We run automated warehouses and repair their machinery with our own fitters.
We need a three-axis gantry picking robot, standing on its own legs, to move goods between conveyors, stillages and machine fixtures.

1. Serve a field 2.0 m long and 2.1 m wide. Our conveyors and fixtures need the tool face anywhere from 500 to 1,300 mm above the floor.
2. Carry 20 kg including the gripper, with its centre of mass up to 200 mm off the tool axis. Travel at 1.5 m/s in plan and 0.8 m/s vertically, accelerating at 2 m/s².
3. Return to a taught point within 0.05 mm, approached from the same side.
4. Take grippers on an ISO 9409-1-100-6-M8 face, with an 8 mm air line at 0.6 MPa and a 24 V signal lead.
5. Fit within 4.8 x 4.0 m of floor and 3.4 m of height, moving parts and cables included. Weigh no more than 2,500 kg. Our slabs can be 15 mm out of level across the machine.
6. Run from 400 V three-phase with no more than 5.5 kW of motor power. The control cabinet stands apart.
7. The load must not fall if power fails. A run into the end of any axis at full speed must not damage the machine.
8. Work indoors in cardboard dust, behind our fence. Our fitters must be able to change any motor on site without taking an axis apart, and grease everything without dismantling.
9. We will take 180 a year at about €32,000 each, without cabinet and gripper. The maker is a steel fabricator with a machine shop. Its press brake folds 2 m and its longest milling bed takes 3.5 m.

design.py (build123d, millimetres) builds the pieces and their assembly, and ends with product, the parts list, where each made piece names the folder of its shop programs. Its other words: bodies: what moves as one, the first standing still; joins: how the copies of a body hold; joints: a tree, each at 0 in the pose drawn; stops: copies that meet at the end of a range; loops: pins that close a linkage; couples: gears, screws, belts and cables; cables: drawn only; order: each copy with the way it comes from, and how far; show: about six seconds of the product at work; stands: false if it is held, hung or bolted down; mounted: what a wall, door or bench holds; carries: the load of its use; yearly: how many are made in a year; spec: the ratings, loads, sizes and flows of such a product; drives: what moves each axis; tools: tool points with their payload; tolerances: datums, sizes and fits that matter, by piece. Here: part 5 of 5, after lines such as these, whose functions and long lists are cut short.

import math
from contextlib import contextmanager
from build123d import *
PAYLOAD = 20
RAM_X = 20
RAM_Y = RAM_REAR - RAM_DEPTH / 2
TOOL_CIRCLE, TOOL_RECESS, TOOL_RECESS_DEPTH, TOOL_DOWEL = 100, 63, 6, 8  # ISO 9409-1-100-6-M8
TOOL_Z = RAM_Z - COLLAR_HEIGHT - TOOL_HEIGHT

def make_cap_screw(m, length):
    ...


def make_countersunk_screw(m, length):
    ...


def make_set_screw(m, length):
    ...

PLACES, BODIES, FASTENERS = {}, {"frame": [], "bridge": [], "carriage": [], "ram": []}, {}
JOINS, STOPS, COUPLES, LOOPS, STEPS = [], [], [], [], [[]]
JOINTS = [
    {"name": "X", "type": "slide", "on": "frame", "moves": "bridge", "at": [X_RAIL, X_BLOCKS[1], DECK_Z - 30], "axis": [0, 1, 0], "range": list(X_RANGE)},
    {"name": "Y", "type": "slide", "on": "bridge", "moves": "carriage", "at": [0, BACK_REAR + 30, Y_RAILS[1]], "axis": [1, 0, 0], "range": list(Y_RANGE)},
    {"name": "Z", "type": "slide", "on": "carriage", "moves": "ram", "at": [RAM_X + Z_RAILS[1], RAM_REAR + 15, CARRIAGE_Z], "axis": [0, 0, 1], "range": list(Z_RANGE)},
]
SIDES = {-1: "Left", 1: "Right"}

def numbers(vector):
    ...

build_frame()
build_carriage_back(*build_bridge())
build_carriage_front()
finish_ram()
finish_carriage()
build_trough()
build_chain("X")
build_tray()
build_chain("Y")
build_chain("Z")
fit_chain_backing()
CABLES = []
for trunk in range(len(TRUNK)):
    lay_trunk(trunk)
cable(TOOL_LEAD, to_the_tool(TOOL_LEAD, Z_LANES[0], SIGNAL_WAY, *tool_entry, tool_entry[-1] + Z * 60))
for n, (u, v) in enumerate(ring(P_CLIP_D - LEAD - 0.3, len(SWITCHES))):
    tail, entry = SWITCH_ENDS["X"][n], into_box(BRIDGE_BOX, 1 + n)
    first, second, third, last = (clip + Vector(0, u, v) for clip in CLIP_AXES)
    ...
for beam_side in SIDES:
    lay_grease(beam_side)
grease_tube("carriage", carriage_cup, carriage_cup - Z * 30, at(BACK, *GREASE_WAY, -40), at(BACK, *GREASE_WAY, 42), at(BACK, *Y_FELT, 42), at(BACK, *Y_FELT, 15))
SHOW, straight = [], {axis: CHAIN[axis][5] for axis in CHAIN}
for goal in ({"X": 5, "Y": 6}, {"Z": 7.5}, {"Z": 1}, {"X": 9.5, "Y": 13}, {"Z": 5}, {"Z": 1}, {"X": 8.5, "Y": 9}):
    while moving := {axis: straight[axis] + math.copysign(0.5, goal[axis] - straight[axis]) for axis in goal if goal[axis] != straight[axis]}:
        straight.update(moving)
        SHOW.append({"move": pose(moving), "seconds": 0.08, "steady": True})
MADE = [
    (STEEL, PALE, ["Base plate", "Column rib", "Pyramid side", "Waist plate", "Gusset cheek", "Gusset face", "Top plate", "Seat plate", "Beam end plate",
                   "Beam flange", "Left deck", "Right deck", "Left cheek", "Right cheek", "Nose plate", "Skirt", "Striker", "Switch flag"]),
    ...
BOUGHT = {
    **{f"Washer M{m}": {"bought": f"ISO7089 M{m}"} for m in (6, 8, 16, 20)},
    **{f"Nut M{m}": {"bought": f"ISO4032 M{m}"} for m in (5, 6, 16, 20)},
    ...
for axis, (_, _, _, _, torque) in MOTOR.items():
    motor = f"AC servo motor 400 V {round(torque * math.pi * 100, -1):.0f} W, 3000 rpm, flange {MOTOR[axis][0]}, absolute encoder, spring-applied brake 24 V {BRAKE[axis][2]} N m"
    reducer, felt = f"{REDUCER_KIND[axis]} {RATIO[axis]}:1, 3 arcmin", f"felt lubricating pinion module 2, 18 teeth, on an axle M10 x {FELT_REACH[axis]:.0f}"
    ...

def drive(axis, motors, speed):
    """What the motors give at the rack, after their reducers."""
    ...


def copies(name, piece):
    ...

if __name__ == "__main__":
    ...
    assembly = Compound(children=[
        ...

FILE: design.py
        *copies("Countersunk screw M6x25", make_countersunk_screw(6, 25)),  # Countersunk screw M6x25
        *copies("Countersunk screw M6x35", make_countersunk_screw(6, 35)),  # Countersunk screw M6x35
        *copies("Countersunk screw M8x25", make_countersunk_screw(8, 25)),  # Countersunk screw M8x25
        *copies("Countersunk screw M8x30", make_countersunk_screw(8, 30)),  # Countersunk screw M8x30
        *copies("Screw M3x8", make_cap_screw(3, 8)),  # Screw M3x8
        *copies("Screw M5x16", make_cap_screw(5, 16)),  # Screw M5x16
        *copies("Screw M5x20", make_cap_screw(5, 20)),  # Screw M5x20
        *copies("Screw M5x25", make_cap_screw(5, 25)),  # Screw M5x25
        *copies("Screw M6x12", make_cap_screw(6, 12)),  # Screw M6x12
        *copies("Screw M6x16", make_cap_screw(6, 16)),  # Screw M6x16
        *copies("Screw M6x20", make_cap_screw(6, 20)),  # Screw M6x20
        *copies("Screw M6x25", make_cap_screw(6, 25)),  # Screw M6x25
        *copies("Screw M6x30", make_cap_screw(6, 30)),  # Screw M6x30
        *copies("Screw M6x35", make_cap_screw(6, 35)),  # Screw M6x35
        *copies("Screw M6x45", make_cap_screw(6, 45)),  # Screw M6x45
        *copies("Screw M8x10", make_cap_screw(8, 10)),  # Screw M8x10
        *copies("Screw M8x16", make_cap_screw(8, 16)),  # Screw M8x16
        *copies("Screw M8x20", make_cap_screw(8, 20)),  # Screw M8x20
        *copies("Screw M8x25", make_cap_screw(8, 25)),  # Screw M8x25
        *copies("Screw M8x30", make_cap_screw(8, 30)),  # Screw M8x30
        *copies("Screw M8x35", make_cap_screw(8, 35)),  # Screw M8x35
        *copies("Screw M8x40", make_cap_screw(8, 40)),  # Screw M8x40
        *copies("Screw M8x45", make_cap_screw(8, 45)),  # Screw M8x45
        *copies("Screw M8x50", make_cap_screw(8, 50)),  # Screw M8x50
        *copies("Screw M8x130", make_cap_screw(8, 130)),  # Screw M8x130
        *copies("Screw M10x25", make_cap_screw(10, 25)),  # Screw M10x25
        *copies("Screw M12x25", make_cap_screw(12, 25)),  # Screw M12x25
        *copies("Screw M12x30", make_cap_screw(12, 30)),  # Screw M12x30
        *copies("Screw M16x90", make_cap_screw(16, 90)),  # Screw M16x90
        *copies("Set screw M6x10", make_set_screw(6, 10)),  # Set screw M6x10
        *copies("Set screw M6x30", make_set_screw(6, 30)),  # Set screw M6x30
        *copies("Set screw M10x10", make_set_screw(10, 10)),  # Set screw M10x10
    ])

product = {
    "name": "Three-axis gantry picking robot",
    "yearly": 180,
    "pieces": {**{name: {"folder": name.lower().replace(" ", "_"), "material": material, "finish": finish} for material, finish, names in MADE for name in names},
               **BOUGHT, **FASTENERS},
    "bodies": BODIES,
    "joins": JOINS,
    "joints": JOINTS,
    "stops": STOPS,
    "loops": LOOPS,
    "couples": COUPLES,
    # Loaded and at 2 m/s2, X takes 1380 N of its 1730, Y 470 of 560 and Z 1000 of 1320; the Z brake holds 2500 N.
    # At 1.5 m/s the X and Y motors turn 2700 rpm, and each moves about ten times its own inertia.
    # X has a motor at each end of the bridge, coupled in the controller: its drive names the left one, and rates both
    "drives": [drive("X", 2, 1500), drive("Y", 1, 1500), drive("Z", 1, 800)],
    "tools": [{"on": "Tool flange-1", "at": numbers((RAM_X, RAM_Y, TOOL_Z)), "payload_kg": PAYLOAD}],
    "carries": [{"on": ["Tool flange-1"], "newtons": round(9.81 * PAYLOAD)}],
    # Each pair is screwed together and set square; its dowel holes are then drilled and reamed through both, and the two are stamped as a pair.
    "tolerances": {"together": [*[[f"{side} cheek", mate] for side in SIDES.values() for mate in (f"{side} deck", "Beam flange")],
                                ["Back plate", "Side wall"], ["Front plate", "Side wall"], ["Front plate", "Block seat"], ["Z slide plate", "Drive bracket"]]},
    "cables": CABLES,
    "order": STEPS[0],
    "show": SHOW,
    # It is anchored to the floor, inside a fence whose light curtain and door locks keep hands from its open racks and rails.
    "stands": False,
    "mounted": [copy for copy in BODIES["frame"] if copy.startswith(("Levelling foot", "Anchor stud"))],
    "spec": {"grams": 1900000, "size": [None, None, 3000], "volts": 400, "watts": 5500, "mates": [["Tool flange-1", f"PCD {TOOL_CIRCLE}"]]},
}
